Subject: Vertical take-off rescue aircraft, ten a year

Hello,

We equip fire and mountain-rescue stations, and our next customer wants an unmanned electric aircraft that lifts off from the station yard, then cruises on a fixed wing to bring a kit to a casualty. We'd take ten a year.

It carries 2 kg in a box of 300 x 200 x 100 mm and must stay up for 30 minutes with it. Ready to fly, without payload, it should weigh 12 kg. Assembled span is at most 2.6 m. Between calls it lies in the customer's van rack, 1.25 m wide, 2.2 m long and 0.5 m high; pieces taken off go on a shelf above. The crew wears gloves, so rigging and loading must need no tools.

The station's chargers suit a 44.4 V supply, and peak propulsion power is 7.8 kW. In the hover we want thrust of at least 1.5 times the loaded weight. In flight it must stand 3.8 g, with a factor of 1.5 on top. It flies in rain and at night, with red, green and white lights, and lands on concrete or mown grass.

Nobody's hand may come within 200 mm of a lift rotor's disc while switching on or arming, and we must be able to cut all propulsion from a distance.

We aim to pay no more than EUR 25,000 each. I know you as a short-run mechanical workshop without a laminating room, and the order won't pay for moulds.

Could you send us a proposal?

Regards,
Station systems purchasing

# The design

## What the yard and the van ask for

The mass tally comes to about 14.6 kg empty, so I size everything for 16.6 kg loaded, or 163 N. The cases are:

- **Hover:** 163 / 4 = 41 N a rotor. The balance point lies 27 mm ahead of the rotors' middle, so a front one gives 43 N.
- **Full thrust:** 73 N a rotor, 60 N from the pusher.
- **Gust:** 3.8 g, times 1.5.
- **Hard landing, taken as 3 g:** about 370 N on the nose leg and 60 N on each tail leg.

## Hovering and cruising

| Layout | At the brief's limits | Result |
|---|---|---|
| Tilting lift rotors | A 6.6 inch pitch at 6,600 rpm advances 18 m/s, but the wing cruises at 19 | Hardly any thrust left; a coarser pitch costs hover torque |
| Tail-sitter | Stands almost 2 m tall on the yard and turns the kit on end | Poor in wind |
| Four fixed lift rotors and a pusher | 0.65 kg of pusher is dead weight in the hover | Chosen |

The 19 m/s follows from 163 N on 0.98 m² of wing, body included, at a lift coefficient of 0.75. The 21 x 13 inch pusher advances 24 m/s at 4,300 rpm.

Each pair of rotors sits on a lengthwise boom. At 1,030 mm apart, the booms keep the 560 mm discs about 85 mm clear of the fuselage. They also carry the tailplane and two fins. Those fins and one under the nose are the landing legs; separate skids would add mass.

## Getting 2.3 m into a 1.25 m rack

A one-piece wing doesn't fit. A joint at the fuselage would put rotors on the loose panels, with two 35 A supplies across each joint. I split the wing just outside the booms, where one six-pole 5 A plug carries aileron and lights. With the lift blades turned lengthwise, the rest is 1,110 mm wide.

Each outer wing carries a 19.9 mm carbon joiner, which slides 160 mm into the main spar. A 6 mm pin, 93 mm behind it, sets the incidence. A sprung plate drops into the pin's groove, and a button under the wing frees it.

## Spars, booms and body

The main spar is a 22 x 20 mm carbon tube through the fuselage. At 3.8 g about 226 N acts 0.505 m outside the plywood bearer: 114 N m on 331 mm³ is 345 MPa, or 517 MPa with the factor. Wing skins and rear spar help, but this needs the tube maker's compressive strength and a proof load; if either falls short, the spar needs a thicker wall.

The booms are 40 x 38 mm. A hard landing asks more of them than a rotor does: 60 N x 0.91 m at the rear spar's hole, on about 1,150 mm³, gives 47 MPa. The lift blades pass only 7 mm over the pod bolts. The bore also holds a coil of slack lead 35 mm across.

Two 3 mm bearers join three frames to both spars. The payload floor lies above the spars, and the box is lashed at the balance point, so an empty return flight keeps its trim. The floor has the slots for that, but the straps aren't in the model yet. The packs slide back 50 mm to trim a kit that lies further forward.

## Skins without moulds

Moulded laminate is lighter, but moulds for more than twenty shapes would fall on ten aircraft a year, and the shop can't laminate. The price aim therefore decides for printed nylon skins, and the mass pays for it.

| Pieces | Material | Process | What it asks of the shape |
|---|---|---|---|
| Body, wings, tail, doors, pods, spinner | PA12 | Powder printing | Sections that fit the printer; openings to clear powder; one round peg hole a seam, the others slots |
| Frames, bearers, trays, deck | Birch plywood, 2 and 3 mm | Laser | Flat, with mortises |
| Seals; shoes | EPDM foam; rubber | Laser | Flat bands and soles |
| Servo covers | ABS | Laser | Flat |
| Latch hook, horns, clamps, motor plates | Aluminium 6061-T6 | Laser | Small holes in thick plate are drilled |
| Catch plates and covers | Stainless 304 | Laser | Flat |
| Wing pins | Stainless 303 | Turning | Bar size kept |
| Pin guides, pusher cup, backplate | Aluminium 6061-T6 | Turning | Round, few cross holes |
| Heat sinks | Aluminium 6061-T6 | Milling | Fins from one side |
| Lenses | Clear resin | Printing | Tip lenses drain |
| Spars, booms, longerons | Carbon tube | Bought, cut; booms drilled | Straight and round |

## Five drives inside 7.8 kW

Limiting each controller to 35 A gives 5 x 35 x 44.4 = 7.8 kW; fresh packs, at a higher voltage, need a lower limit.

| Axis | Needs | Has |
|---|---|---|
| Lift rotor | 1.15 N m in hover, 73 N axial at full thrust | 170 rpm/V motor: 1.3 N m rated, 1.95 peak; two 696 bearings, about 0.5 kN static each |
| Pusher | About 1.2 N m in cruise | 130 rpm/V motor: 1.2 N m rated, so no margin in a long cruise, 2.5 peak; the winding's heat must be measured there, and a larger motor fitted if it climbs too far; two 688 bearings |
| Aileron, elevator | About 0.15 N m: 383 Pa x 0.44 m x (0.054 m)² x 0.3 at 25 m/s | Servo, 0.5 N m rated, 1.0 peak, through equal 28 mm arms |

Direct drive needs no reducer. Each lift controller sits under its motor on a finned heat sink that forms the pod's floor.

The pusher's tip clears a hard floor by 13 mm, or by an estimated 2 mm once the loaded tail sags, and grass takes all of that. An angle sensor therefore lets its controller hold the blades level before landing. Two pins fix the propeller's angle to the shaft.

## Power, leads and the crew's hands

Two 22.2 V, 12 Ah packs in series feed a board with a fuse for each drive. A plug through the rear end of the nose cover bridges the packs, 281 mm from the nearest rotor disc; a soft cap keeps the rain off its socket, with the plug in or out. A magnetic switch in the nose, 270 mm from a disc, wakes the avionics. A radio-controlled contactor connects the drives; the autopilot can open it, but not close it. Leads run under the floor, through the wing ribs and inside the booms, and part at plugs beside each motor, controller and servo.

## Building and opening it

1. Bond the frame skeleton and avionics tray into the right shells, then close the left half.
2. Add tail cone, cap, battery tray and spars.
3. Lay in the leads as inner wings and tailplanes go on.
4. Slide on each finished boom, then put the wing catch in from below.
5. Fit controls, motors and controllers, and test before fitting propellers.
6. Fit propellers, packs, hatches and outer wings; weigh and balance.

The payload doors open with a quarter turn. Packs lie under a nose cover with two captive wing screws, avionics under a rear hatch. With the arming plug out, the cover turns back over the doors on its socket's leads: that takes about 270 mm from the leg frame, and they have 300.

## Against the brief

| Target | Verdict |
|---|---|
| 2 kg, 300 x 200 x 100 mm | Met: 250 mm between the frames' uprights, about 129 mm under the latch |
| 30 min | To be tested: 90% of 533 Wh, less 89 Wh for 2 min of hover at 60 A, lasts 36 min at 650 W |
| 12 kg | **Missed:** about 14.6 kg. Question to the buyer: is that acceptable? Otherwise the skins must be laminated outside, in moulds that this order doesn't pay for, at a saving and a price still to be worked out |
| Span 2.6 m | Met: 2.31 m |
| Rack 1.25 x 2.2 x 0.5 m | Met: 1.11 x 1.96 x 0.41 m, blades turned lengthwise and pusher level |
| No tools to rig and load | Open for the box until its straps are chosen. Met for wings, payload doors, arming and packs: the nose cover's two captive screws have wings 24 mm wide that a glove can turn, since bare heads, 12 mm down their wells, would take a key |
| 44.4 V, 7.8 kW | Met at 44.4 V, as a short peak: about 176 A, against 180 A for packs and plugs, so the controllers' limits may err by only 2%. **Not met on fresh packs:** at 50.4 V, 5 x 35 A allows 8.8 kW, so the limit must drop to 30.9 A a drive there |
| Thrust 1.5 times weight | Met: with the front rotors at 73 N and the rear ones at 66 N to stay level, 278 / 163 = 1.7 |
| 3.8 g x 1.5 | To be tested |
| Rain | To be tested: seams have squeezed foam, pods drain, a soft cap covers the arming plug |
| Night lights | Met: red and green tips, white strobes |
| Concrete and grass | To be tested; depends on parked pusher blades |
| Hands 200 mm from lift discs | Met: 270 mm at the switch and, on the centre line and 222 mm behind the front rotors' axes, √(515² + 222²) - 280 = 281 mm at the plug, which leaves room for a gloved hand. Under the payload doors the plug would be 306 mm away, but the doors would be shut after it, and an open door's front and rear corners come nearer than 200 mm. The crew therefore shuts the doors first, by their middle, and then puts the plug in through the nose cover. The packs' own plugs lie about 160 mm from a disc, so they may be joined only with the arming plug out |
| Remote cut | Met: one contactor cuts all five drives, over the control link or, through the autopilot, over the telemetry link. On the control link alone it would stay closed once that is lost, with live rotors beside a casualty, so the autopilot also opens it by itself after landing. With both links lost in flight it stays closed until then; false trips in flight have to be tested out |
| EUR 25,000 | Not costed; printed skins, laser-cut frames and bought tubes serve it, but parts and hours must be priced before release |

Of the points still open, four weigh most. The heavy skins wait for the buyer. The lift blades' downward bending must be worked out against their 7 mm gap; if that is too small, the motors must sit higher. The pusher can't run on the ground, and if parking its blades fails on grass, the fins must become longer. The static margin is only an estimated 5 to 8%, so balance must be weighed and flown before any transition.

## What the buyer's answer decides

The model that follows has the printed skins, so it doesn't reach 12 kg. The buyer's answer on the weight holds up its release, since it decides how the skins are made.

design.py (build123d, millimetres) builds the pieces and their assembly, and ends with product, the parts list, where each made piece names the folder of its shop programs. Its other words: bodies: what moves as one, the first standing still; joins: how the copies of a body hold; joints: a tree, each at 0 in the pose drawn; stops: copies that meet at the end of a range; loops: pins that close a linkage; springs: their two ends; cables: drawn only; order: each copy with the way it comes from, and how far; show: about six seconds of the product at work; carries: the load of its use; yearly: how many are made in a year; spec: the ratings, loads, sizes and flows of such a product; drives: what moves each axis; tools: tool points with their payload; balances: it walks, flies, swims or balances. Part 1 of 4:

FILE: design.py
"""An electric lift-and-cruise emergency aircraft with four lift rotors and a tail pusher."""

import math
from bisect import bisect
from functools import cache

from build123d import *


# The airframe is drawn with its booms level: x to the right wing, y to the nose, y = 0 midway between the rotors.
NOSE_DOWN, DATUM_DROP = 2.2, 39  # how it stands on the shoes of its three fins
STANCE = Pos(0, 0, -DATUM_DROP) * Rot(-NOSE_DOWN, 0, 0)
FAR = 2000
BOND = 0.2  # on the diameter or width of a bonded seat
LEAD_IN = 0.5

# Fuselage. Rows: y, half width, belly, spine, height of the widest line, fullness above and below it
NOSE_Y, NOSE_Z, TAIL_Y, THRUST_Z = 738, 233, -1015, 276
HULL = [(NOSE_Y, 0, NOSE_Z, NOSE_Z, NOSE_Z, 2, 2), (712, 44, 205, 274, 234, 2.1, 2.1), (665, 78, 185, 306, 235, 2.3, 2.3),
        (600, 107, 170, 333, 235, 2.5, 2.5), (450, 147, 157, 361, 234, 2.7, 2.5), (270, 170, 151, 374, 233, 2.8, 2.5),
        (130, 180, 150, 378, 231, 2.9, 2.5), (0, 184, 152, 376, 230, 2.9, 2.5), (-250, 176, 161, 363, 230, 2.8, 2.5),
        (-400, 162, 172, 354, 233, 2.6, 2.5), (-550, 137, 187, 344, 242, 2.4, 2.4), (-700, 102, 208, 332, 256, 2.1, 2.3),
        (-850, 66, 229, 318, 269, 2, 2.1), (-962, 39, 243, 308, 275, 2, 2), (-1030, 26, 250, 302, THRUST_Z, 2, 2)]
HULL_WALL, NOSE_FIN_WALL, FLANGE, FLANGE_WIDTH = 0.9, 1.3, 1.2, 12
TAIL_WALL = 0.8  # cone, tailplanes, fins and control surfaces are as light as they print, for the balance
SILL_Z, SEAM_GAP = 268, 1
NOSE_CUT, AFT_CUT, CONE_CUT, CAP_CUT = 270, -252, -547, -962
HATCH_HALF = 100
ROOT_FILLER = 12  # the wing root's leading edge is solid between the seam and the root rib
PEG, PEG_PLAY, PEG_INSET = (4, 4), 0.3, FLANGE_WIDTH / 2 + 0.6  # locates one bonded section on the next
SHELL_PEGS, CONE_PEGS, CAP_PEGS = (-75, -5), (20, 160), (0, 180)  # angles round a cross seam
# Each seam has one round hole. Its other holes are slots that point at it and take up the printer's scatter, so far each way
SEAM_FLOAT, KEEL_FLOAT = 1, 2.5
KEEL_DOUBLER = (35, 44)  # half width, length
# Under the door opening the belly is in compression. Stringers at these x, and a rib at these y between the frames, keep it from buckling at 1.5 times 3.8 g
BELLY_STRINGERS, BELLY_RIBS, BELLY_TOP = (26, 52, 80, 110, 144, 182), (115, -122), 188
KEEL_PEGS = {"nose": (380, 640), "centre": (-200, -30), "aft": (-340, -500)}
KEEL_DATUM = KEEL_PEGS["centre"][1]  # the bonded left half goes on as one, so the whole keel has one round hole, by the main spar
# Nose fin. Rows: z, leading edge, trailing edge, thickness
NOSE_FIN = [(50, 400, 322, 10), (62, 450, 268, 19), (90, 496, 200, 27), (120, 536, 142, 38), (147, 570, 88, 62), (166, 596, 40, 104), (190, 622, -20, 170)]
SHOE_T, NOSE_SHOE, TAIL_SHOE = 5, (432, 292, 16), (-978, -1135, 11)  # on the floor: front end, rear end, width
RANGE_FINDER, RANGE_FINDER_AT = (36, 8), (0, 30, 153)

# Wing. Rows: x, leading edge, trailing edge, thickness
ROOT_X, SADDLE_X, PANEL_X, TIP_X = 222, 492, 545, 1144
WING = [(ROOT_X, 264, -334, 55), (250, 227, -320, 52), (290, 202, -301, 49), (350, 185, -275, 46), (420, 173, -256, 44), (SADDLE_X, 162, -247, 43),
        (PANEL_X, 154, -246, 42), (700, 132, -248, 39), (870, 107, -251, 35), (980, 85, -253, 32), (1040, 63, -255, 29), (1085, 34, -257, 25),
        (1118, -1, -261, 21), (1136, -40, -264, 17), (TIP_X, -76, -266, 14)]
WING_Z, DIHEDRAL, CAMBER, EDGE = 193, 2, 0.01, 1.6
SKIN, SADDLE_WALL, RIB, END_RIB = 0.85, 1.2, 1.0, 1.2
INNER_RIBS, OUTER_RIBS = (310, 400), (630, 725, 980, 1085)  # two more flank each servo
# Each rib is an open frame. Its windows, from y to y, lie in line along the span, so that a lance clears the powder from every bay
RIB_RIM, END_RIM = 5, 7
INNER_WINDOWS, OUTER_WINDOWS = ((FAR, 116), (104, 38), (2, -54), (-93, -136), (-164, -FAR)), ((FAR, 52), (-5, -35), (-48, -104), (-112, -168))
PANEL_WINDOWS, TIP_WINDOW = ((FAR, 52), (-38, -63), (-84, -180)), (-150, 60, 6)  # the latter: y, length, height
# Webs at the spars and stringers keep the upper skin's panels under 50 wide, so that they don't buckle at 3.8 g. By y: upper, lower
STRINGER, INNER_STRINGERS, OUTER_STRINGERS = (0.9, 8), ((110, 65, -22, -65, -108, -195), (110, -40, -95)), ((-2, -44, -88, -134), (-70, -125))
AILERON = ((641, -193), (1077, -205))  # the ends of its hinge line

# Tailplane, in the frame of its elevator's hinge line: root, tip, and the end buried in the fin
ELEVATOR = ((116, -922, 264), (487, -1003, 210))
TAILPLANE = [((0, 197, 0), (0, -61, 0), 26), ((354, 139, 0), (410, -52, 0), 20), ((378, 134, 0), (423, -50, 0), 19)]
TAIL_RIBS = (250, 335)  # two more flank each servo
# Fin. Rows: z, leading edge, trailing edge, thickness; its boom sleeve: y, radius
FIN = [(-2, -1000, -1136, 9), (10, -964, -1137, 13), (50, -917, -1121, 17), (95, -872, -1104, 20), (125, -842, -1093, 22), (150, -808, -1083, 24),
       (170, -766, -1075, 25), (186, -712, -1068, 26), (205, -660, -1060, 26)]
FIN_SLEEVE, FIN_BLEND_Z = [(-850, 23), (-900, 21), (-950, 17), (-1000, 12), (-1040, 7), (-1065, 3)], 115
# The fins are the landing legs: webs at these shares of the chord, from z to z, keep their skins from buckling
FIN_WEBS, FIN_WEB_SPAN, FIN_DRAIN = (0.15, 0.28, 0.41, 0.54, 0.67, 0.8), (24, 170), (0.14, 0.68, 4.5)
FIN_ROOT_WALL = 1.05
FIN_FILLER = (-765, 186)  # the leading edge is solid where it sweeps into the sleeve: from y, up to z

# Booms and spars, roll-wrapped carbon tube: outside, bore
BOOM_X, BOOM_Z, ROTOR_Y = 515, 207, 522
BOOM, SPAR, JOINER, REAR_SPAR, TAIL_SPAR, LONGERON = (40, 38), (22, 20), (19.9, 17), (12, 10), (10, 8), (8, 6)
SPAR_Y, REAR_SPAR_Y, REAR_SPAR_Z, REAR_SPAR_END = 20, -150, 205, 502  # both spars end in the booms
JOINER_SPAN, TAIL_SPAR_Y, TAIL_SPAR_SPAN = (385, 722), 114, (-115, 333)
TAIL_BOOM_END = -810
OUTER_SPAR, OUTER_SPAR_Y, OUTER_SPAR_LENGTH = (12, 10), 40, 440  # it follows the dihedral, and takes over from the joiner
LONGERON_X, LONGERON_Z = 55, 184
SADDLE_NOTCHES = ((150, 90, 39), (-130, -25, 34))  # the boom comes out of the wing's skin: y of each notch's mouth and tip, and its width
COLLAR = 1.5  # wall of a printed seat round a tube
GUIDE_D, GUIDE_BORE, GUIDE_SPAN, GUIDE_SCREW = 13.9, 6.3, (489, 544), 2  # the wing pin's guide, across each boom
FRONT_LEAD_Y, WING_LEAD_Y, REAR_LEAD_Y, GLUE_PORTS = 80, -25, -112, (115, 50, -48)  # where cables and adhesive enter a saddle
PLUG_D, PLUG_LENGTH, POWDER_HOLE, POWDER_YS = 12, 16, 10, (-5, -48, -165)
# Each lead's plug passes the holes on its way; split grommets and bushes are then closed round it. Outside, bore, length
POWER_GROMMET, SIGNAL_GROMMET, POWER_BUSH, SIGNAL_BUSH = (18, 8.5, 4), (12, 4.5, 4), (18, 12, 7), (12, 9, 7)
GROMMET_RIM, TAIL_LEAD_Y = (1.5, 1.5), 68
FIN_DOWELS, DOWEL, DOWEL_FLOAT = ((492, -900, 209), (497, -962, 208)), (4, 20), 3  # the tailplane's slots take up the printer's scatter

# Wing catch: a grooved pin, and a sprung plate whose lower end is the button
PIN_Y, PIN_D, PIN_NECK, PIN_SPAN, PIN_GROOVE = -73, 6, 4, (473, 575), 2.4
CATCH_T, CATCH_WIDTH, CATCH_HOLE, CATCH_SLOT, CATCH_TRAVEL, CATCH_PLAY = 1.5, 13, 6.6, 1.6, 2, 0.3
CATCH_TOP, CATCH_SHOULDER, CATCH_END, BUTTON_WIDTH = 5, -14, -21, 7
SPRING_D, SPRING_WIRE, SPRING_COILS, SPRING_FREE, SPRING_FITTED = 5, 0.5, 5, 11, 8
CATCH_X, CATCH_COVER, CATCH_SCREWS = SADDLE_X - 8, (10, 30, 1.5), (-11, 11)  # the catch goes in from below, clear of the bonded faces
CATCH_Z = BOOM_Z - (CATCH_HOLE - PIN_NECK) / 2
CATCH_COVER_Z = CATCH_Z + CATCH_SHOULDER - CATCH_PLAY - CATCH_COVER[2]
BOOM_HOLES = [(SPAR_Y, 0, SPAR[0] + 0.1), (PIN_Y, 0, GUIDE_D + 0.1), (WING_LEAD_Y, 0, PLUG_D + 0.1), (FRONT_LEAD_Y, 0, POWER_BUSH[0] + 0.1), (REAR_LEAD_Y, 0, POWER_BUSH[0] + 0.1),
              (REAR_SPAR_Y, REAR_SPAR_Z - BOOM_Z, REAR_SPAR[0] + 0.3)]  # y, z, diameter
PIN_LENGTH, PIN_NOSE, PIN_GROOVE_Z = PIN_SPAN[1] - PIN_SPAN[0], (2.4, 6), PIN_SPAN[1] - CATCH_X

# Control linkage. Its frame: x along the hinge line, y forward, z up; the servo's axis is level with the hinge
HORN_R, HORN_T, HORN_FOOT, BALL_WIDTH, LINK_LENGTH, LINK_THREAD = 28, 2, (-20, 2, 2), 6, 18, 8
SERVO = (35, 30, 10)
SERVO_BACK, SERVO_GAP, SERVO_LUG, SERVO_SCREWS = 8, 4, 1.6, ((22, -12), (22, 26))
BAY, BAY_RIM, COVER_T = (-9, 44, -17, 31), 7, 1
COVER_SCREWS = [(x, y) for x in (BAY[0] - 3, BAY[1] + 3) for y in (BAY[2] - 3, BAY[3] + 3)]
SERVO_RIBS, SERVO_WEB, SERVO_PLUG_X = (BAY[0] - 3, BAY[1] + 3), 1.2, -5
HINGE_WIDTH, KNUCKLE_D, LEAF_T, LEAF_LENGTH, HINGE_PIN = 22, 6, 1.6, 20, 1.5
CONTROL_GAP, THROW = 1, (-25, 20)
BLAST_HOLE, BLAST_PITCH, END_WINDOW = 6, 30, (-9, 24, 6.5)  # in the nose and the ends of a control surface
AILERON_HINGES, AILERON_HORN, AILERON_ROD, AILERON_COVER = (30, 218, 406), 159, 170, -13
ELEVATOR_HINGES, ELEVATOR_HORN, ELEVATOR_ROD, ELEVATOR_COVER = (60, 213, 362), 92, 60, -8
PILOT_22, PILOT_29 = 1.8, 2.3  # for thread-forming screws

# Lift pod, about its motor's axis at the boom's height. Rows of its sleeve: y, half width, bottom, top, fullness
POD_D, POD_BORE, POD_BOTTOM, POD_TOP, POD_REACH, POD_STOP = 79, 74, -38, 14, 104, 42
POD_SLEEVE = [(12, 36, -37, 13, 4), (30, 32, -36, 18, 3.4), (45, 27, -31, 22, 2.7), (62, 24, -26, 23, 2.2), (80, 23, -23, 23, 2), (POD_REACH, 23, -23, 23, 2)]
POD_BOLT_Y, POD_BOLT_SEAT, POD_INSERT = 66, 21.4, -20.2
MOTOR_Z, POD_PASSAGE, POD_SPACER = 5, 35, (5, 3.2)
POD_INTAKE, POD_DUCT = (54, 12), (44, -24.5)  # width and height; width and roof
PLATE_D, PLATE_T, PLATE_HOLE = 73, 4, 14
# The plate is a roof over the controller: the motor's base covers its windows, and the phases go round its rim in a notch. x, width, depth
PLATE_WINDOW_PCD, PLATE_WINDOW_D, PLATE_NOTCH = 36, 14, (7, 13, 4.5)
POD_SCREWS = [(x, y) for x in (-20, 20) for y in (-22, 22)]
SINK_Z, SINK_T, SINK_FIN, SINK_PITCH, SINK_FIN_T, SINK_FINS = -22, 2, 13, 10, 1.5, 6
SINK_DRAIN_D, SINK_DRAINS = 6, [(31, 0), (0, 31), (-31, 0), (0, -31)]  # the heat sink is the pod's floor: rain leaves here, however the aircraft stands
SINK_FIN_XS = [(k - (SINK_FINS - 1) / 2) * SINK_PITCH for k in range(SINK_FINS)]
LIFT_ESC, PUSHER_ESC, PUSHER_ESC_BLOCK = (42, 24, 18), (26, 50, 12), (23, 28, 9)
LIFT_ESC_Y, LIFT_SOCKET_XS, LIFT_SOCKET_Z = -4, (-11, 9), 13  # supply and motor socket both face the boom, which holds their leads' slack
LIFT_BEARING, LIFT_BEARING_ZS = (6, 15, 5), (2, 17)  # 696
LIFT_STACK = (7.5, 20.5)  # the laminations and magnets, from z to z
ROTORS = {"front right": (1, 1, 93, 1), "front left": (-1, 1, 73, -1), "rear right": (1, -1, 3, -1), "rear left": (-1, -1, -16, 1)}  # side, end, blade angle, sense
LIFT_D, LIFT_HEIGHT, LIFT_PCD = 70, 31, 32
HUB_D, HUB_T, HUB_PILOT, HUB_SCREWS = 28, 8, 4, 18
CLAMP_D, CLAMP_BORE, CLAMP_T, CLAMP_HOLE = 27, 8, 2, 3.2
M3_CLEAR, M4_CLEAR = 3.4, 4.5
# Blades. Rows: radius, leading edge ahead of the axis, chord, thickness, angle
LIFT_BLADE = [(8, 10, 20, 6, 0), (30, 13, 26, 6, 8), (55, 22, 54, 5.5, 14), (85, 26, 66, 5, 13), (140, 25, 56, 4, 11), (200, 20, 42, 3, 8), (255, 14, 28, 2.4, 7), (274, 9, 19, 2, 6), (280, 2, 8, 1.8, 6)]
PUSHER_BLADE = [(2, 6, 12, 10, 20), (26, 10, 20, 10, 40), (60, 18, 42, 8, 38), (110, 25, 60, 6, 26), (170, 21, 50, 4.5, 18), (228, 12, 30, 3, 14), (259, 5, 14, 2, 12), (266.5, 1, 6, 1.8, 12)]

# Pusher, along its axis aft from the firewall
PUSHER_D, PUSHER_LENGTH, PUSHER_PCD, SHAFT_D, SHAFT_END = 50, 59, 30, 8, 104
PUSHER_BEARING, PUSHER_BEARING_ZS = (8, 16, 5), (2, 44)  # 688
CUP_D, CUP_BORE, CUP_LENGTH, CUP_FLOOR, CUP_HOLE, CUP_SCREW_Z, CUP_VENT_D, CUP_VENT_PCD = 50, 44, 33, 3, 15, -28, 8, 34
CUP_WAIST, CUP_SLOT = (46.4, -5, -23), (10, 16)  # diameter, from z, to z; the slot that the motor's MR60 plug passes: width, length between centres
# A magnet in the shaft's front end and an angle sensor before it tell where the blades stand; two pins clock the propeller to the shaft
SHAFT_START, INDEX_MAGNET, SENSOR, SENSOR_Z = 0.4, (6, 5), (12, 7), -10
MAGNET_SEAT = 2.5  # deep; the rest of the magnet stands clear of the steel shaft, which would short its poles
DRIVE_PIN, DRIVE_PIN_PITCH, DRIVE_PIN_HOLE, DRIVE_PIN_Z = (3, 24), 14, 3.1, 57
HOLDER_T, HOLDER_SCREWS, HOLDER_TONGUE_X, PHASE_PLUG_AT = 2.5, [(-10, 0), (10, 0)], 5, (-9, -33)  # the latter: y, z
HOLDER_SPIGOT = (CUP_HOLE - 0.6, 2)  # it finds the cup's centre hole: diameter, length
BACKPLATE_Z, BACKPLATE_T, SPINNER_SPIGOT, PUSHER_HUB = 61, 2.5, (44, 2), (24, 76, 90)
SPINNER = [(24, BACKPLATE_Z + BACKPLATE_T), (23, 82), (19.5, 101), (13, 119), (6.5, 131)]  # radius, z
SPINNER_SEAT, BACKPLATE_BORE = 117, SHAFT_D + 0.1
BACKPLATE = [(SPINNER[0][0], 0), (SPINNER[0][0], BACKPLATE_T), (SPINNER_SPIGOT[0] / 2, BACKPLATE_T), (SPINNER_SPIGOT[0] / 2, BACKPLATE_T + SPINNER_SPIGOT[1]),
             (PUSHER_HUB[0] / 2 - 2, BACKPLATE_T + SPINNER_SPIGOT[1]), (PUSHER_HUB[0] / 2 - 2, PUSHER_HUB[1] - BACKPLATE_Z)]  # radius, z
DIAGONALS = (45, 135, 225, 315)

# Hatches
DOOR_HINGES, DOOR_SWING, DOOR_HINGE_WIDTH, DOOR_SCREWS = (194, -51), 110, 30, (-7, 7)
DOOR_LEAF, DOOR_LEAF_REACH, DOOR_TONGUE, DOOR_TONGUE_T, DOOR_SCREW_Z, DOOR_SCREW_SEAT = 1.4, 11, 14, 3.2, 9, 5
LATCH_X, LATCH_TOP, LATCH_BOSS, LATCH_STEM, LATCH_FLATS, LATCH_TURN = -11, 377, (20, 16), 12, 8, 90
HOOK_T, HOOK_REACH, HOOK_ARM, HOOK_RAMP, POST_D, LATCH_WASHER = 3, 24, 8, (2, 8), 8, (15, 3.2, 1)
POST_HEAD, HOOK_PLAY = (15, 3), (0.05, 0.3)  # the hook runs in a groove of the post; its play sideways and upward
RING_CORD, RING_GAP = 3, 2.4  # a squeezed O-ring seals the latch and holds it where it is set
HOOK_Z = LATCH_TOP - LATCH_BOSS[1] - RING_GAP - HOOK_T
COVER_SCREW, TONGUE_Y, TONGUE_BAR = (112, 289, 335), 660, (12, 8)
HATCH_SCREW, HATCH_MAGNET = (79, -526, 310), (84, -275, 325)  # x, y, height of the bracket
SCREW_WELL, SEALING_WASHER = 7.4, (7, 3.2, 0.5)  # the washers keep rain in the wells from running down the screws
COVER_WELL, COVER_KNOB = 9.4, (9, 23, 24, 7, 12)  # the knob's stem: diameter, height above the screw's seat; its wings: width, thickness, height
RETAINER = (7, 3, 0.8)  # it grips the thread of a loosened cover screw
DOOR_REST = ((104, 118), 7, 325)  # at both ends of a door: x, reach, height
# The pusher's controller stands on a fifth heat sink, in a trough in the left belly
COOLER, COOLER_TILT, COOLER_DEPTH, TROUGH, COOLER_FLOOR, COOLER_BOSS = (84, 120, 170), 8, 16, (54, 170), 1.6, (7, 8.5)
GRIP = (60, 12, 1.5)
SEAL_T, SEAL_BAND, SEAM_BAND = 1.5, (3, 10), (2, 8)  # soft foam, squeezed by a third in every seam
BEACONS, BEACON = (-572, -938), (26, 38, 9)
ANTENNAS = ((-112, -345, 95), (-48, -325, 50))  # x, y, height
PITOT_D, PITOT_SPAN = 4, (700, 812)
TIP_LENS = [(-84, 223), (-135, 237), (-185, 258), (-258, 258), (-266, 223), (-180, 220)]  # y, z
TIP_LENS_WALL, TIP_LENS_DRAINS = 1.2, ((-125, 227), (-250, 226.5))  # y, z
TIP_LENS_WIDTH, TIP_LAMP, TIP_LAMP_YS, TIP_LAMP_Z, TIP_LEAD_Y, TIP_LEAD_Z = 11, (3, 20, 16), (-173, -221), 235, -197, 227  # position light, strobe

# Plywood frames, by the y of their rear face: top of the crossbar, half width of the bay, thickness
PLY, THIN_PLY, TRAY_T, FRAME_TOP, FRAME_GAP = 3, 2, 3, 262, 2.6
BATTERY_Z, FLOOR_Z, AVIONICS_Z = 196, 220, 240
FRAMES = {"nose": (560, BATTERY_Z, 76, PLY), "leg": (340, BATTERY_Z, 90, PLY), "front": (230, FLOOR_Z, 125, PLY), "spar": (3, FLOOR_Z, 125, PLY),
          "rear": (AFT_CUT + FLANGE, FLOOR_Z, 125, PLY), "avionics": (-355, AVIONICS_Z, 86, THIN_PLY), "tail": (CONE_CUT + FLANGE, AVIONICS_Z, 86, THIN_PLY)}
# The front frame, a deck on top of it and the nose cover's rear wall shut board and packs off from the payload bay. The floor's two tenons: x, width
DECK_SPAN, FLOOR_TENON = (FRAMES["front"][0], NOSE_CUT - FLANGE - BOND), (80, 40)
# Two bearers are mortised through the three middle frames and bonded to both spars: the fuselage hangs on them
BEARER_X, BEARER_Z, BEARER_FRAMES = 132.5, (190, 226), ("front", "spar", "rear")
BEARER_WINDOWS, BEARER_WINDOW = (192, 132, 72, -35, -103, -202), (50, 20)
BATTERY_TRAY, PAYLOAD_FLOOR, AVIONICS_TRAY = (75, 292, 680), (124, -250, FRAMES["front"][0]), (85, -545, -305)  # half width, from y, to y
TRAY_TIP = ((75, 614), (58, 648), (33, BATTERY_TRAY[2]))  # the battery tray narrows with the nose
TRAY_SHELF = (108, 414, 540)  # the battery tray's wide part, for the units that stand beside the packs
# With the packs right forward it balances at y = 27, and the payload is lashed there. Set back by up to 50, the packs trim out a payload that lies up to 100 ahead
PACK, PACK_X, PACK_Y, PACK_PAD, STRAP, STRAP_YS = (62, 191, 72), 32.5, 560, (50, 160, 2), (20, 1.2), (480, 578)
PACK_SPACER = (2 * PACK_X - PACK[0], 160, 60)
FUSE, CONTACTOR, FUSE_AT = (22, 60, 20), (34, 60, 20), (90, 446)  # the fuse on the right shelf, the contactor on the left
BOARD, BOARD_CORNER, BOARD_Y, BOARD_LIFT = (124, 76, 1.6), 3, 335, 6
BOARD_HOLES, INLET_D = [(x, y) for x in (-57, 57) for y in (-33, 33)], 5
OUTLET_XS, INLET, SIGNAL_PLUG, REGULATOR_PLUG = (-40, -20, 0, 20, 40), (12, 27), (1.25, 3), (-20, 10)  # on the board: the five controllers' sockets, the battery leads
# Keyed plugs: thickness, width, length of the nose, of the socket and of the grip
QS8, XT60, MR60, SERVO_PLUG, SENSOR_PLUG = (17, 35, 10, 20, 22), (8, 16, 7, 15, 9), (8, 21, 7, 15, 9), (5, 8, 3, 6, 5), (5, 10, 3, 6, 5)
POLE, PACK_SOCKET = 8, (110, FRAMES["leg"][0] + PLY + QS8[0] / 2, 252)  # half the distance between a QS8's poles; the right socket's mouth
ARMING_AT, ARMING_NOTCH = (0, 300, 378), (215, 14)  # up through the nose cover, 281 from a lift disc; its leads' way through the leg frame: z, height
ARMING_COLLAR, ARMING_CAP = (40, 20), (27, 1.5, 4)  # width, length; the rain cap's depth, wall and grip on the collar
PITOT_SEAT = 10
SWITCH, SWITCH_AT = (15, 30, 6), (0, 715, NOSE_Z + PITOT_SEAT / 2)
TRAY_TOP, AVIONICS_TOP, BOARD_Z = BATTERY_Z + TRAY_T, AVIONICS_Z + THIN_PLY, BATTERY_Z + TRAY_T + BOARD_LIFT
PACK_Z, PAYLOAD_Y = TRAY_TOP + PACK_PAD[2], 27
PAD_T, SOCKET = 4, (2, 5)
# Units on the trays: place, size. The avionics battery is large, and right in the nose, for the balance
UNITS = {"Autopilot": ((0, -360, AVIONICS_TOP + PAD_T), (44, 84, 13)), "Satellite receiver": ((0, -470, AVIONICS_TOP), (50, 50, 16, 20)),
         "Telemetry radio": ((-60, -362, AVIONICS_TOP), (28, 53, 11)), "Control receiver": ((-60, -440, AVIONICS_TOP), (20, 38, 9)),
         "Avionics battery": ((0, 671, TRAY_TOP), (68, 27, 53, 3)), "Regulator": ((90, 510, TRAY_TOP), (30, 50, 14)), "Airspeed sensor": ((-88, 518, TRAY_TOP), (20, 24, 12))}


# ---------------------------------------------------------------- outer shapes

def between(rows, at, scale=lambda v: v):
    """The row at that first value, on a smooth curve through the rows that never overshoots them."""
    keys = [scale(r[0]) for r in rows]
    k = min(max(bisect(keys, scale(at)) - 1, 0), len(rows) - 2)
    step = keys[k + 1] - keys[k]
    t, out = (scale(at) - keys[k]) / step, []
    for column in list(zip(*rows))[1:]:
        rates = [(b - a) / (q - p) for a, b, p, q in zip(column, column[1:], keys, keys[1:])]
        slopes = [rates[0], *(2 * p * q / (p + q) if p * q > 0 else 0 for p, q in zip(rates, rates[1:])), rates[-1]]
        out.append((1 + 2 * t) * (1 - t) ** 2 * column[k] + t * t * (3 - 2 * t) * column[k + 1] + step * t * (1 - t) * ((1 - t) * slopes[k] - t * slopes[k + 1]))
    return out


def steps(a, b, count):
    return [a + (b - a) * k / count for k in range(count + 1)]


def slab(x=(-FAR, FAR), y=(-FAR, FAR), z=(-FAR, FAR)):
    return Solid.make_box(*(max(v) - min(v) for v in (x, y, z)), Plane((min(x), min(y), min(z))))


def about(middle, width):
    return middle - width / 2, middle + width / 2


def rod(d, start, end):
    way = Vector(end) - Vector(start)
    return Solid.make_cylinder(d / 2, way.length, Plane(start, z_dir=way))


def gusset(plane, thickness, *corners):
    return Solid.extrude(Face(Wire.make_polygon([plane.from_local_coords((*p, -thickness / 2)) for p in corners])), plane.z_dir * thickness)


def mouth(d, at, inward):
    """The lead-in chamfer of a bore."""
    way = Vector(inward).normalized()
    return Solid.make_cone(d / 2 + LEAD_IN + 0.1, d / 2 - 0.1, LEAD_IN + 0.2, Plane(Vector(at) - way * 0.1, z_dir=way))


def window(y, z, length, height, x=(0, FAR)):
    """An oval passage along x."""
    return Solid.extrude(Face(Wire.make_ellipse(length / 2, height / 2, Plane((x[0], y, z), (0, 1, 0), (1, 0, 0)))), (x[1] - x[0], 0, 0))


def join(*shapes):
    add(list(shapes))


def cut(*shapes):
    add(list(shapes), mode=Mode.SUBTRACT)


def keep(shape):
    add(shape, mode=Mode.INTERSECT)


def oval_point(half, low, high, mid, full, angle):
    """x and z on a full oval, at an angle above its widest line."""
    c, s = math.cos(math.radians(angle)), math.sin(math.radians(angle))
    r = (abs(c) ** full + abs(s) ** full) ** (-1 / full)
    return half * r * c, mid + r * s * (high - mid if s > 0 else mid - low)


def arc_face(*runs):
    """A flat face: each run of points is joined by arcs, and one run to the next by a line."""
    arcs = [Edge.make_three_point_arc(*run[k:k + 3]) for run in runs for k in range(0, len(run) - 2, 2)]
    lines = [Edge.make_line(a[-1], b[0]) for a, b in zip(runs, [*runs[1:], runs[0]])]
    return Face(Wire(arcs + lines))


def other_side(points):
    return [(-x, y) for x, y in points[::-1]]


def ring(points):
    return Wire([Edge.make_spline(points, periodic=True, parameters=list(range(len(points) + 1)))])


@cache
def hull_row(y, inset=0):
    row, ahead, behind = (between(HULL, v, lambda u: math.sqrt(NOSE_Y - u)) for v in (y, y + 0.1, y - 0.1))
    shift = [inset * math.hypot(1, (a - b) / 0.2) for a, b in zip(ahead, behind)]
    return row[0] - shift[0], row[1] + shift[1], row[2] - shift[2], *row[3:]


def hull_point(y, angle, inset=0):
    *size, above, below = hull_row(y, inset)
    x, z = oval_point(*size, above if angle % 360 < 180 else below, angle)
    return Vector(x, y, z)


def hull_side(y, z, inset=0):
    """Half the fuselage's width at that height."""
    half, low, high, mid, above, below = hull_row(y, inset)
    rise, full = ((z - mid) / (high - mid), above) if z > mid else ((mid - z) / (mid - low), below)
    return half * max(1 - rise ** full, 0) ** (1 / full)


def hull_top(x, y):
    half, _, high, mid, full, _ = hull_row(y)
    return mid + (high - mid) * (1 - (abs(x) / half) ** full) ** (1 / full)


def hull_belly(x, y):
    half, low, _, mid, _, full = hull_row(y)
    return mid - (mid - low) * (1 - (abs(x) / half) ** full) ** (1 / full)


@cache
def hull(inset=0, in_cone=None):
    """The fuselage's body, or the room that lies so far inside it; in the tail cone, if given, so far."""
    length = NOSE_Y - HULL[-1][0]
    first = math.asin(math.sqrt((0.5 + 2.5 * inset) / length))
    stations = [NOSE_Y - length * math.sin(t) ** 2 for t in steps(first, math.pi / 2, 44)]  # close together at nose and tail
    return Solid.make_loft([ring([hull_point(y, a, in_cone if in_cone and y < CONE_CUT else inset) for a in range(180, 540, 12)]) for y in stations])


def foil_half(u, thick):
    """Half the thickness of a NACA four-digit section at that share of its chord."""
    return 5 * (thick - 0.3 * EDGE) * (0.2969 * math.sqrt(u) - 0.126 * u - 0.3516 * u ** 2 + 0.2843 * u ** 3 - 0.1036 * u ** 4) + u * EDGE / 2


def foil(nose, tail, thick, up=(0, 0, 1), camber=0, wall=0, back=1, count=12):
    """An airfoil's points, from the upper trailing edge round the nose. With wall: the room inside it, as far back as that share of the chord."""
    nose, chord, up, points = Vector(nose), Vector(tail) - Vector(nose), Vector(up), []
    first = 3.5 * wall / chord.length
    for s in steps(1, -1, 2 * count):
        u = first + (back - first) * s * s
        half = foil_half(u, thick)
        if wall:
            slope = (foil_half(u + 0.001, thick) - half) / (0.001 * chord.length)
            half = (half - wall * math.hypot(1, 1.5 * slope)) * math.sqrt(max(1 - (first / u) ** 3, 0))
        points.append(nose + chord * u + up * (4 * camber * chord.length * u * (1 - u) + math.copysign(half, s)))
    return points


def foil_wire(points):
    return Wire([Edge.make_spline(points, parameters=list(range(len(points)))), Edge.make_line(points[-1], points[0])])


def lofted(sections, ruled=False):
    return Solid.make_loft([foil_wire(points) for points in sections], ruled)


def wing_z(x):
    return WING_Z + (x - ROOT_X) * math.tan(math.radians(DIHEDRAL))


def wing_foil(x, **room):
    lead, trail, thick = between(WING, x)
    return foil((x, lead, wing_z(x)), (x, trail, wing_z(x)), thick, camber=CAMBER, **room)


def wing_at(x, y):
    """Height of the wing's mean line there, and half its thickness."""
    lead, trail, thick = between(WING, x)
    u = (lead - y) / (lead - trail)
    return wing_z(x) + 4 * CAMBER * (lead - trail) * u * (1 - u), foil_half(u, thick)


def root_fillet(section, reach, centre, spread, wall=0, back=1):
    """The blend from a root section into the fuselage. Its footprint runs between the y of reach, round the angles of centre, spread degrees up and down."""
    def rows(last):
        out = []
        for s, start in zip(steps(1, -1, 24), section(back=last)):
            u = last * s * s
            width = 2.6 * math.sqrt(u) * (1 - u) * (1 + 0.6 * u) / 1.2 + 0.08 * u
            angle = centre[0] + (centre[1] - centre[0]) * u + width * (spread[0] if s > 0 else -spread[1])
            foot = hull_point(reach[0] + (reach[1] - reach[0]) * u, angle, 1)
            y, z = start.Y + 0.42 * (foot.Y - start.Y), start.Z + 0.15 * (foot.Z - start.Z)
            knee = Vector(hull_side(y, z) + 1, y, z)
            out.append([start * (1 - t) ** 2 + knee * 2 * t * (1 - t) + foot * t * t for t in steps(0, 1, 6)])
        return out

    grid = rows(back)
    if wall:
        near = lambda i, j: grid[min(max(i, 0), 24)][min(max(j, 0), 6)]
        grid = [[p - (near(i + 1, j) - near(i - 1, j)).cross(near(i, j + 1) - near(i, j - 1)).normalized() * wall for j, p in enumerate(line)] for i, line in enumerate(grid)]
        rib = Plane(section()[0], z_dir=(section()[12] - section()[0]).cross(section()[18] - section()[6]))
        for line in grid:
            line[0] -= rib.z_dir * rib.z_dir.dot(line[0] - rib.origin)
    wires = [foil_wire(points) for points in zip(*grid)]
    buried = foil_wire([Vector(16, line[-1].Y, 0.6 * hull_row(line[-1].Y)[3] + 0.4 * line[-1].Z) for line in grid])
    faces = [Face(wires[0]), *Shell.make_loft(wires).faces(), *Shell.make_loft([wires[-1], buried], True).faces(), Face(buried)]
    return Solid(Shell(faces)).fix()


def wing_fillet(**room):
    return root_fillet(lambda **size: wing_foil(ROOT_X, **size), (430, -525), (-18, -32), (30, 44), **room)


def hinge_frame(start, end):
    way = Vector(end) - Vector(start)
    return Plane(start, way, way.cross(Vector(0, 1, 0))).location, way.length


TAIL, ELEVATOR_SPAN = hinge_frame(*ELEVATOR)
AILERON_FRAME, AILERON_SPAN = hinge_frame(*[(x, y, wing_at(x, y)[0]) for x, y in AILERON])


def moved(place, point):
    return (place * Pos(point)).position


def tail_fillet(**room):
    return root_fillet(lambda **size: [moved(TAIL, p) for p in foil(*TAILPLANE[0], **size)], (-660, -1004), (6, 0), (42, 36), **room)


def nose_fin(wall=0):
    rows = [(z, *between(NOSE_FIN, z)) for z in steps(NOSE_FIN[0][0] + 15 * bool(wall), NOSE_FIN[-1][0] - bool(wall), 10)]
    flare = lambda z: math.hypot(1, (between(NOSE_FIN, z + 0.5)[2] - between(NOSE_FIN, z - 0.5)[2]) / 2)
    return lofted([foil((0, lead, z), (0, trail, z), thick, (1, 0, 0), wall=wall * flare(z), back=0.88 if wall else 1) for z, lead, trail, thick in rows])


def ground():
    """What lies below the tops of the shoes."""
    return STANCE.inverse() * slab(z=(-100, SHOE_T))


# ---------------------------------------------------------------- fuselage

DOOR_AXIS = [Vector(hull_side(y, SILL_Z) + 3, y, SILL_Z + SEAM_GAP / 2) for y in DOOR_HINGES]
DOOR_HINGE_AT = [Plane(p, DOOR_AXIS[0] - DOOR_AXIS[1], (0, 0, 1)).location for p in DOOR_AXIS]  # x along the pin, y inward
BEACON_AT = [Plane((0, y, hull_top(0, y) - 1), (1, 0, 0), (0, hull_top(0, y - 1) - hull_top(0, y + 1), 2)).location for y in BEACONS]
PUSHER = Pos(0, TAIL_Y, THRUST_Z) * Rot(90, 0, 0)  # z aft, y up
CUP_SCREW_AT = [PUSHER * Rot(0, 0, a) * Pos(CUP_D / 2 + 5, 0, CUP_SCREW_Z) * Rot(0, 90, 0) for a in DIAGONALS]
GRIP_AT = Pos(0, NOSE_CUT + GRIP[1] / 2 + 2, hull_top(0, NOSE_CUT) - 1.2)
COOLER_AT = Pos(COOLER) * Rot(0, -COOLER_TILT, 0)  # as if on the right; the heat sink's flat face at z = 0
WING_LEADS = [(y, wing_at(ROOT_X, y)[0] + 1, size) for y, size in ((FRONT_LEAD_Y, POWER_GROMMET), (REAR_LEAD_Y, POWER_GROMMET), (WING_LEAD_Y, SIGNAL_GROMMET))]
ANTENNA_Z = [round(hull_top(x, y)) - 10 for x, y, _ in ANTENNAS]
HATCH_SCREW_SEAT, COVER_SCREW_SEAT = HATCH_SCREW[2] + 20, COVER_SCREW[2] + 5


@cache
def fuselage_outside():
    with BuildPart() as p:
        join(hull())
        join(wing_fillet(), tail_fillet(), nose_fin())
        keep(slab(x=(0, FAR), y=(TAIL_Y, FAR)))
        cut(ground())
    return p.part


def belly_stringer(x):
    """It runs from the rear frame to the front one, and is notched where a frame crosses it"""
    blade = slab(about(x, STRINGER[0]), (AFT_CUT, FRAMES["front"][0] - FLANGE / 2), (0, BELLY_TOP))
    for y in (FRAMES["rear"][0], FRAMES["spar"][0]):
        if x < hull_side(y, BELLY_TOP):
            blade -= slab(y=(y, y + PLY + BOND), z=(hull_belly(x, y) + FRAME_GAP - 2 * BOND, FAR))
    return blade


@cache
def fuselage_half():
    """The right half as one hollow skin, with a flange at each seam and a rib behind each frame."""
    with BuildPart() as room:
        join(hull(HULL_WALL, TAIL_WALL))
        join(wing_fillet(wall=HULL_WALL, back=0.94), tail_fillet(wall=TAIL_WALL, back=0.87), nose_fin(NOSE_FIN_WALL))
        keep(slab(x=(-1, ROOT_X - END_RIB), y=(CAP_CUT + FLANGE, FAR)))
        cut(slab((-2, FLANGE), (CONE_CUT, FAR)))
        cut(TAIL * slab((-END_RIB, 9), (-70, 210), (-25, 25)))
        cut(*[slab(y=about(y, 2 * FLANGE)) for y in (NOSE_CUT, AFT_CUT, CONE_CUT)])
        cut(*[slab(y=(y - FLANGE, y), z=(0, SILL_Z)) for name, (y, *_) in FRAMES.items() if name not in ("rear", "tail")])
        cut(*map(belly_stringer, BELLY_STRINGERS))
        cut(*[slab(y=about(y, STRINGER[0]), z=(0, BELLY_TOP)) for y in BELLY_RIBS])
        cut(slab(y=(AFT_CUT, FAR), z=(SILL_Z - FLANGE, SILL_Z + SEAM_GAP + FLANGE)))
        rim = SEAM_GAP + FLANGE
        cut(slab((0, rim - SEAM_GAP / 2), (AFT_CUT, NOSE_CUT), (SILL_Z, FAR)), slab((HATCH_HALF - rim, HATCH_HALF + FLANGE), (CONE_CUT, AFT_CUT), (SILL_Z, FAR)))
        cut(*[slab(y=y, z=(SILL_Z, FAR)) for y in ((NOSE_CUT - rim, NOSE_CUT), (AFT_CUT, AFT_CUT + rim))])
        cut(slab((0, HATCH_HALF), (CONE_CUT, CONE_CUT + rim), (SILL_Z, FAR)))
        cut(slab((ROOT_X - ROOT_FILLER, FAR), (NOSE_CUT - ROOT_FILLER, NOSE_CUT)))
    with BuildPart() as p:
        join(fuselage_outside())
        cut(room.part)
        cut(hull(FLANGE_WIDTH))
        cut(*[slab((-1, FLANGE + 0.3), (y, y + ply + BOND), (hull_row(y)[1] + FRAME_GAP, SILL_Z)) for y, _, _, ply in FRAMES.values()])  # the frames cross the keel
        cut(slab((-1, FLANGE + 0.3), (TRAY_TIP[0][1], BATTERY_TRAY[2] + 6), (BATTERY_Z, SILL_Z - FLANGE_WIDTH)))  # the battery tray's tip rests on it
        cut(slab((-1, FLANGE + 0.3), (PITOT_SPAN[0], SWITCH_AT[1] + SWITCH[1] / 2 + BOND), (SWITCH_AT[2], SWITCH_AT[2] + SWITCH[2] + BOND)))  # the switch's seat
        cut(slab((0, PACK_X + PACK[0] / 2 + 1), (PACK_Y, PACK_Y + PACK[1] / 2 + 1), about(SILL_Z, 6)))  # the sill's flanges clear the packs' corners
    return p.part


def inside_skin(shape):
    """A boss or bracket, trimmed to end within the skin."""
    return shape & hull(HULL_WALL / 2)


def peg(at, way):
    return rod(PEG[0], at - way * FLANGE / 2, at + way * PEG[1])


def peg_hole(at, way, datum, travel):
    """Round at the datum; elsewhere a slot that points at the datum."""
    d, start, end = PEG[0] + PEG_PLAY, at - way * FLANGE / 2, at + way * (PEG[1] + PEG_PLAY)
    if at == datum:
        return rod(d, start, end)
    with BuildSketch(Plane(start, datum - at, way), mode=Mode.PRIVATE) as slot:
        SlotCenterToCenter(2 * travel, d)
    return Solid.extrude(slot.sketch.face(), end - start)


def pegs(y, way, angles=SHELL_PEGS):
    """Pegs on a cross seam."""
    return [peg(hull_point(y, a, PEG_INSET), Vector(0, way, 0)) for a in angles]


def peg_holes(y, way, angles=SHELL_PEGS):
    places = [hull_point(y, a, PEG_INSET) for a in angles]
    return [peg_hole(p, Vector(0, way, 0), places[0], SEAM_FLOAT) for p in places]


def on_keel(y):
    return hull_point(y, -90, PEG_INSET)


def keel_pegs(section):
    return [peg(on_keel(y), Vector(-1, 0, 0)) for y in KEEL_PEGS[section]]


def keel_holes(section):
    return [peg_hole(on_keel(y), Vector(-1, 0, 0), on_keel(KEEL_DATUM), KEEL_FLOAT) for y in KEEL_PEGS[section]]


def whole(half):
    return half, half.mirror(Plane.YZ)


@cache
def nose_shell():
    x, y, z = COVER_SCREW
    with BuildPart() as p:
        join(fuselage_half())
        keep(slab(y=(NOSE_CUT, FAR), z=(0, SILL_Z)))
        # Bar for the cover's tongue, bracket and post for its screw, seat for the pitot tube
        join(inside_skin(slab((0, FAR), (TONGUE_Y, TONGUE_Y + TONGUE_BAR[0]), (SILL_Z - TONGUE_BAR[1], SILL_Z))))
        join(inside_skin(slab((x - 6, FAR), about(y, 12), (SILL_Z - 7, SILL_Z))))
        join(inside_skin(gusset(Plane.XZ.offset(-y), 2, (x + 6, SILL_Z - 6), (ROOT_X, SILL_Z - 6), (ROOT_X, SILL_Z - 60))))
        join(rod(9, (x, y, SILL_Z - 1), (x, y, z)), gusset(Plane.XZ.offset(-y), 2, (x, SILL_Z - 1), (x + 34, SILL_Z - 1), (x, z - 12)))
        join(inside_skin(slab((0, 5), (PITOT_SPAN[0] + 4, FAR), about(NOSE_Z, PITOT_SEAT))))
        cut(rod(4, (x, y, z), (x, y, z - 9)), rod(PITOT_D + BOND, (0, PITOT_SPAN[0], NOSE_Z), (0, PITOT_SPAN[1], NOSE_Z)))
        join(*pegs(NOSE_CUT, -1))
    return p.part


def make_right_nose_shell():
    with BuildPart() as p:
        join(nose_shell())
        join(*keel_pegs("nose"))
    return p.part


def make_left_nose_shell():
    with BuildPart() as p:
        join(mirror(nose_shell(), Plane.YZ, mode=Mode.PRIVATE))
        cut(*keel_holes("nose"))
    return p.part


def hinge_pad(at, way):
    return inside_skin(at * slab(about(0, DOOR_HINGE_WIDTH + 6), (0, DOOR_LEAF_REACH + 9), (way * SEAM_GAP / 2, way * (DOOR_TONGUE + 2))))


def hinge_seat(at, way):
    width = about(0, DOOR_HINGE_WIDTH + BOND)
    return [at * slab(width, (-5, DOOR_LEAF_REACH + BOND / 2), (0, way * (DOOR_LEAF + 0.1))),
            at * slab(width, (DOOR_LEAF_REACH - DOOR_TONGUE_T - BOND / 2, DOOR_LEAF_REACH + BOND / 2), (0, way * (DOOR_TONGUE + BOND)))]


def spar_seats(x0, x1, grow):
    return [rod(d + grow, (x0, y, z), (x1, y, z)) for d, y, z in ((SPAR[0], SPAR_Y, BOOM_Z), (REAR_SPAR[0], REAR_SPAR_Y, REAR_SPAR_Z))]


def spar_mouths(x, way):
    return [mouth(SPAR[0] + BOND, (x, SPAR_Y, BOOM_Z), (way, 0, 0)), mouth(REAR_SPAR[0] + BOND, (x, REAR_SPAR_Y, REAR_SPAR_Z), (way, 0, 0))]


@cache
def centre_shell():
    with BuildPart() as p:
        join(fuselage_half())
        keep(slab(y=(AFT_CUT, NOSE_CUT), z=(0, SILL_Z)))
        # Spar seats, cable ways and hinge pads
        join(*spar_seats(ROOT_X - 30, ROOT_X - END_RIB / 2, BOND + 2 * COLLAR))
        cut(*spar_seats(0, ROOT_X + 1, BOND), *[rod(size[0] + BOND, (ROOT_X - 5, y, z), (ROOT_X + 1, y, z)) for y, z, size in WING_LEADS])
        cut(*spar_mouths(ROOT_X, -1))
        y = FRAMES["spar"][0]  # a doubler carries the keel under the spar frame, where the fuselage bends most
        join(inside_skin(slab((0, KEEL_DOUBLER[0]), about(y, KEEL_DOUBLER[1]), (0, hull_row(y)[1] + FRAME_GAP - BOND))))
        finder, d = Pos(RANGE_FINDER_AT), RANGE_FINDER[0]  # its flat seat in the belly, and the way for its lead
        join(inside_skin(finder * (rod(d + 3, (0, 0, -5), (0, 0, 1.5)) & slab(x=(0, FAR)))))
        cut(finder * rod(d + BOND, (0, 0, -9), (0, 0, 0)), finder * rod(8, (9, 0, -1), (9, 0, 3)))
        join(*[hinge_pad(at, -1) for at in DOOR_HINGE_AT])
        for at in DOOR_HINGE_AT:
            cut(*hinge_seat(at, -1))
        cut(*peg_holes(NOSE_CUT, -1))
        join(*pegs(AFT_CUT, -1))
    return p.part


def make_right_centre_shell():
    with BuildPart() as p:
        join(centre_shell())
        join(*keel_pegs("centre"))
    return p.part


def trough(wall=0):
    """A round well for the heat sink, with a ramp before and behind it that leads the air through its fins."""
    (width, length), r, top, low = TROUGH, POD_BORE / 2, SEAM_GAP + wall, -COOLER_DEPTH - 4
    ramps = gusset(Plane.YZ, width + 2 * wall, (-length / 2 - 3 * wall, low), (-r, top - 3), (r, top - 3), (length / 2 + 3 * wall, low))
    return COOLER_AT * (rod(2 * (r + wall), (0, 0, low), (0, 0, top)) + ramps)


def make_left_centre_shell():
    (d, height), bosses = COOLER_BOSS, lambda d, z0, z1: [COOLER_AT * rod(d, (x, y, z0), (x, y, z1)) for x, y in POD_SCREWS]
    with BuildPart() as shell:
        join(centre_shell())
        join(trough(COOLER_FLOOR) & Pos(0, 0, HULL_WALL / 2) * fuselage_outside())
        cut(trough(), COOLER_AT * slab(about(0, PUSHER_ESC[0] + 2), about(0, PUSHER_ESC[1] + 2), (0, 10)))
        join(*bosses(d, 0, height))
        cut(*bosses(4, 0, height - 1.5))
    with BuildPart() as p:
        join(mirror(shell.part, Plane.YZ, mode=Mode.PRIVATE))
        cut(*keel_holes("centre"))
    return p.part


def door_rest(seam, way):
    """A ledge that reaches across that seam, under a door's foot"""
    x, reach, z = DOOR_REST
    return slab(x, (seam - way * FLANGE, seam + way * reach), (z - 4, z)), inside_skin(slab(x, (seam - way * 3, seam - way * 0.2), (z - 3, FAR)))

@cache
def aft_shell():
    with BuildPart() as p:
        join(fuselage_half())
        keep(slab(y=(CONE_CUT, AFT_CUT)))
        cut(slab(x=(-1, HATCH_HALF), z=(SILL_Z, FAR)))
        # Brackets for the hatch's screw and magnet, and the rest for the door
        for x, y, z in (HATCH_SCREW, HATCH_MAGNET):
            join(inside_skin(slab((x - 6, HATCH_HALF + 6), about(y, 12), (z - 7, z))), inside_skin(slab((HATCH_HALF + 0.4, HATCH_HALF + 6.4), about(y, 11), (z - 5, FAR))))
        x, y, z = HATCH_SCREW
        cut(rod(4, (x, y, z), (x, y, z - 8)))
        x, y, z = HATCH_MAGNET
        cut(rod(6 + BOND, (x, y, z), (x, y, z - 3)))
        join(*door_rest(AFT_CUT, 1))
        cut(*peg_holes(AFT_CUT, -1))
    return p.part


def antenna_seat(index):
    (x, y, _), z = ANTENNAS[index], ANTENNA_Z[index]
    return inside_skin(rod(9, (x, y, z - 2), (x, y, FAR))), [rod(4 + BOND, (x, y, z), (x, y, FAR)), rod(2.6, (x, y, z - 3), (x, y, z + 1))]


def make_right_aft_shell():
    with BuildPart() as p:
        join(aft_shell())
        join(*keel_pegs("aft"))
        cut(peg_holes(CONE_CUT, 1, CONE_PEGS)[0])
    return p.part


def make_left_aft_shell():
    boss, bores = antenna_seat(0)
    with BuildPart() as p:
        join(mirror(aft_shell(), Plane.YZ, mode=Mode.PRIVATE))
        join(boss)
        cut(*bores, *keel_holes("aft"), peg_holes(CONE_CUT, 1, CONE_PEGS)[1])
    return p.part


def oval_post(width, length, z0, z1):
    return Solid.extrude(Face(Wire.make_ellipse(width / 2, length / 2, Plane.XY.offset(z0))), (0, 0, z1 - z0))


def tail_spar_seat(x0, x1, grow):
    return rod(TAIL_SPAR[0] + grow, (x0, TAIL_SPAR_Y, 0), (x1, TAIL_SPAR_Y, 0))


def make_tail_cone():
    with BuildPart() as half:
        join(fuselage_half())
        keep(slab(y=(CAP_CUT, CONE_CUT)))
        # The tail spars' sleeves meet on the centre line
        join((TAIL * tail_spar_seat(-170, -END_RIB / 2, BOND + 2 * RIB)) & slab(x=(0, FAR)))
        cut(TAIL * tail_spar_seat(TAIL_SPAR_SPAN[0], 1, BOND), TAIL * rod(SIGNAL_GROMMET[0] + BOND, (-6, TAIL_LEAD_Y, 0), (1, TAIL_LEAD_Y, 0)))
        cut(TAIL * mouth(TAIL_SPAR[0] + BOND, (0, TAIL_SPAR_Y, 0), (-1, 0, 0)), TAIL * rod(5, (TAIL_SPAR_SPAN[0] + 4, TAIL_SPAR_Y, -9), (TAIL_SPAR_SPAN[0] + 4, TAIL_SPAR_Y, 9)))
        join(*pegs(CONE_CUT, 1, CONE_PEGS[:1]))
    with BuildPart() as p:
        join(*whole(half.part))
        cut(*peg_holes(CAP_CUT, 1, CAP_PEGS))
        for at in BEACON_AT:
            join(inside_skin(at * oval_post(BEACON[0] + 3, BEACON[1] + 3, -3.5, 3)))
            cut(at * oval_post(BEACON[0] + BOND, BEACON[1] + BOND, 0, 5), at * rod(5, (0, 0, -15), (0, 0, 1)))
    return p.part


def make_tail_cap():
    with BuildPart() as half:
        join(fuselage_outside())
        keep(slab(y=(TAIL_Y - 1, CAP_CUT)))
        join(*pegs(CAP_CUT, 1, CAP_PEGS[:1]))
    with BuildPart() as room:  # round the cup's seat and its four screws
        join(Solid.make_loft([ring([hull_point(y, a, COLLAR) for a in range(180, 540, 12)]) for y in steps(TAIL_Y + 20, CAP_CUT - 2, 3)]))
        cut(PUSHER * rod(CUP_D + BOND + 2 * COLLAR, (0, 0, -CUP_LENGTH - 2), (0, 0, 0)), *[at * rod(10, (0, 0, -8), (0, 0, 12)) for at in CUP_SCREW_AT])
    with BuildPart() as p:
        join(*whole(half.part))
        cut(room.part)
        cut(PUSHER * rod(CUP_D + BOND, (0, 0, -CUP_LENGTH), (0, 0, 1)), PUSHER * rod(CUP_BORE, (0, 0, -60), (0, 0, 0)))
        cut(PUSHER * mouth(CUP_D + BOND, (0, 0, 0), (0, 0, -1)))
        for at in CUP_SCREW_AT:
            cut(at * rod(6.4, (0, 0, 0), (0, 0, 12)), at * rod(M3_CLEAR, (0, 0, -8), (0, 0, 1)))
    return p.part


def make_nose_cover():
    x, y, z = COVER_SCREW
    toe, heel, wall = SILL_Z - TONGUE_BAR[1] - 0.4, TONGUE_Y + TONGUE_BAR[0] + 1, (NOSE_CUT, NOSE_CUT + HULL_WALL)
    with BuildPart() as half:
        join(fuselage_half())
        keep(slab(y=(NOSE_CUT, FAR), z=(SILL_Z + SEAM_GAP, FAR)))
        # A well for the captive screw, a rest for the door, and the tongue that hooks under the nose's bar
        join(inside_skin(rod(COVER_WELL + 2.6, (x, y, z), (x, y, FAR))), *door_rest(NOSE_CUT, -1))
        cut(rod(COVER_WELL, (x, y, COVER_SCREW_SEAT), (x, y, FAR)), rod(M3_CLEAR, (x, y, z - 1), (x, y, FAR)), rod(RETAINER[0] + BOND, (x, y, z - 1), (x, y, z + 1)))
        join(inside_skin(slab((0, 8), (heel, heel + 4), (toe - 4, FAR))))
        join(gusset(Plane.YZ.offset(4), 8, (heel + 1, toe), (heel - 5, toe), (heel - 7, toe - 1.5), (heel - 7, toe - 4), (heel + 1, toe - 4)))
        # Its rear wall reaches down before the deck's edge, where a lip stiffens it
        join(inside_skin(slab((0, FAR), wall, (SILL_Z + SEAM_GAP, FAR))), slab((0, hull_side(y, SILL_Z) - FLANGE_WIDTH - 1), wall, (FRAME_TOP, SILL_Z + 2 * SEAM_GAP)))
        join(slab((0, x - FLANGE_WIDTH), (NOSE_CUT, NOSE_CUT + FLANGE_WIDTH / 2), (FRAME_TOP, FRAME_TOP + FLANGE)))
    with BuildPart() as p:
        join(*whole(half.part))
        # The arming socket's seat and collar, with ribs that spread the plug's push into the skin and the rear wall
        (_, middle, top), (wide, long), foot = ARMING_AT, ARMING_COLLAR, ARMING_AT[2] - QS8[3]
        join(slab(about(0, wide), about(middle, long), (foot - 2, top)), inside_skin(slab((-90, 90), about(middle, 3), (foot, FAR))))
        join(*[inside_skin(slab(about(side * (wide / 2 - 1), 2), (NOSE_CUT, middle), (foot, FAR))) for side in (-1, 1)])
        join(inside_skin(GRIP_AT * slab(about(0, GRIP[0] + 3), about(0, GRIP[1] + 3), (-2, 3))))
        cut(GRIP_AT * slab(about(0, GRIP[0] + BOND), about(0, GRIP[1] + BOND), (0, 5)))
        cut(slab(about(0, QS8[1] + BOND), about(middle, QS8[0] + BOND), (foot, top + 1)), slab(about(0, QS8[1] - 4), about(middle, QS8[0] - 4), (foot - 3, top)))
    return p.part


def make_rear_hatch():
    boss, bores = antenna_seat(1)
    with BuildPart() as half:
        join(fuselage_half())
        keep(slab((0, HATCH_HALF - SEAM_GAP), (CONE_CUT + SEAM_GAP, AFT_CUT), (HATCH_SCREW[2], FAR)))
        join(*[inside_skin(rod(10, (x, y, z), (x, y, FAR))) for x, y, z in (HATCH_SCREW, HATCH_MAGNET)])
        x, y, z = HATCH_SCREW
        cut(rod(SCREW_WELL, (x, y, HATCH_SCREW_SEAT), (x, y, FAR)), rod(M3_CLEAR, (x, y, z - 1), (x, y, FAR)))
        x, y, z = HATCH_MAGNET
        cut(rod(6 + BOND, (x, y, z), (x, y, z + 3)))
    with BuildPart() as p:
        join(*whole(half.part))
        join(boss)
        cut(*bores)
    return p.part


@cache
def door():
    with BuildPart() as p:
        join(fuselage_half())
        keep(slab((SEAM_GAP / 2, FAR), (AFT_CUT + SEAM_GAP, NOSE_CUT - SEAM_GAP), (SILL_Z + SEAM_GAP, FAR)))
        join(*[hinge_pad(at, 1) for at in DOOR_HINGE_AT])
        for at in DOOR_HINGE_AT:
            cut(*hinge_seat(at, 1))
            cut(at * rod(9, (-DOOR_HINGE_WIDTH / 2 - BOND, 0, 0), (DOOR_HINGE_WIDTH / 2 + BOND, 0, 0)))  # room for the hinge's stop
            for x in DOOR_SCREWS:
                cut(at * rod(2.4, (x, 0, DOOR_SCREW_Z), (x, DOOR_LEAF_REACH + 3, DOOR_SCREW_Z)), at * rod(4.4, (x, -3, DOOR_SCREW_Z), (x, DOOR_SCREW_SEAT, DOOR_SCREW_Z)))
        x, reach, z = DOOR_REST
        join(*[inside_skin(slab(x, (seam + way * 1.5, seam + way * (reach - 1)), (z, FAR))) for seam, way in ((AFT_CUT, 1), (NOSE_CUT, -1))], latch_rib(0))
    return p.part


def latch_rib(y, side=1):
    """It spreads the latch's forces into a door's skin"""
    return inside_skin(slab((side * SEAM_GAP, side * HATCH_HALF), about(y, 3), (LATCH_TOP - LATCH_BOSS[1] + 1, FAR)))


def latch_post(x, y):
    return inside_skin(rod(POST_D, (LATCH_X + x, y, HOOK_Z - 2), (LATCH_X + x, y, FAR)))


def make_right_door():
    """The hook closes round its post, between a head and a collar, so that neither door can rise on the other"""
    (d, thick), x = POST_HEAD, LATCH_X + HOOK_REACH
    with BuildPart() as p:
        join(door())
        join(latch_post(HOOK_REACH, 0))
        for z, way in ((HOOK_Z - HOOK_PLAY[1], -1), (HOOK_Z + HOOK_T + HOOK_PLAY[1], 1)):
            join(Solid.make_cone(d / 2 - 1, d / 2, 1, Plane((x, 0, z), z_dir=(0, 0, way))), rod(d, (x, 0, z + way), (x, 0, z + way * thick)))
    return p.part


def make_left_door():
    with BuildPart() as p:
        join(mirror(door(), Plane.YZ, mode=Mode.PRIVATE))
        join(rod(LATCH_BOSS[0], (LATCH_X, 0, LATCH_TOP - LATCH_BOSS[1]), (LATCH_X, 0, LATCH_TOP)), latch_rib(HOOK_REACH - 4, -1))
        join(latch_post(-POST_D - HOOK_ARM, HOOK_REACH - 4))  # it stops the open hook
        cut(rod(LATCH_STEM + 0.6, (LATCH_X, 0, 0), (LATCH_X, 0, FAR)))
    return p.part
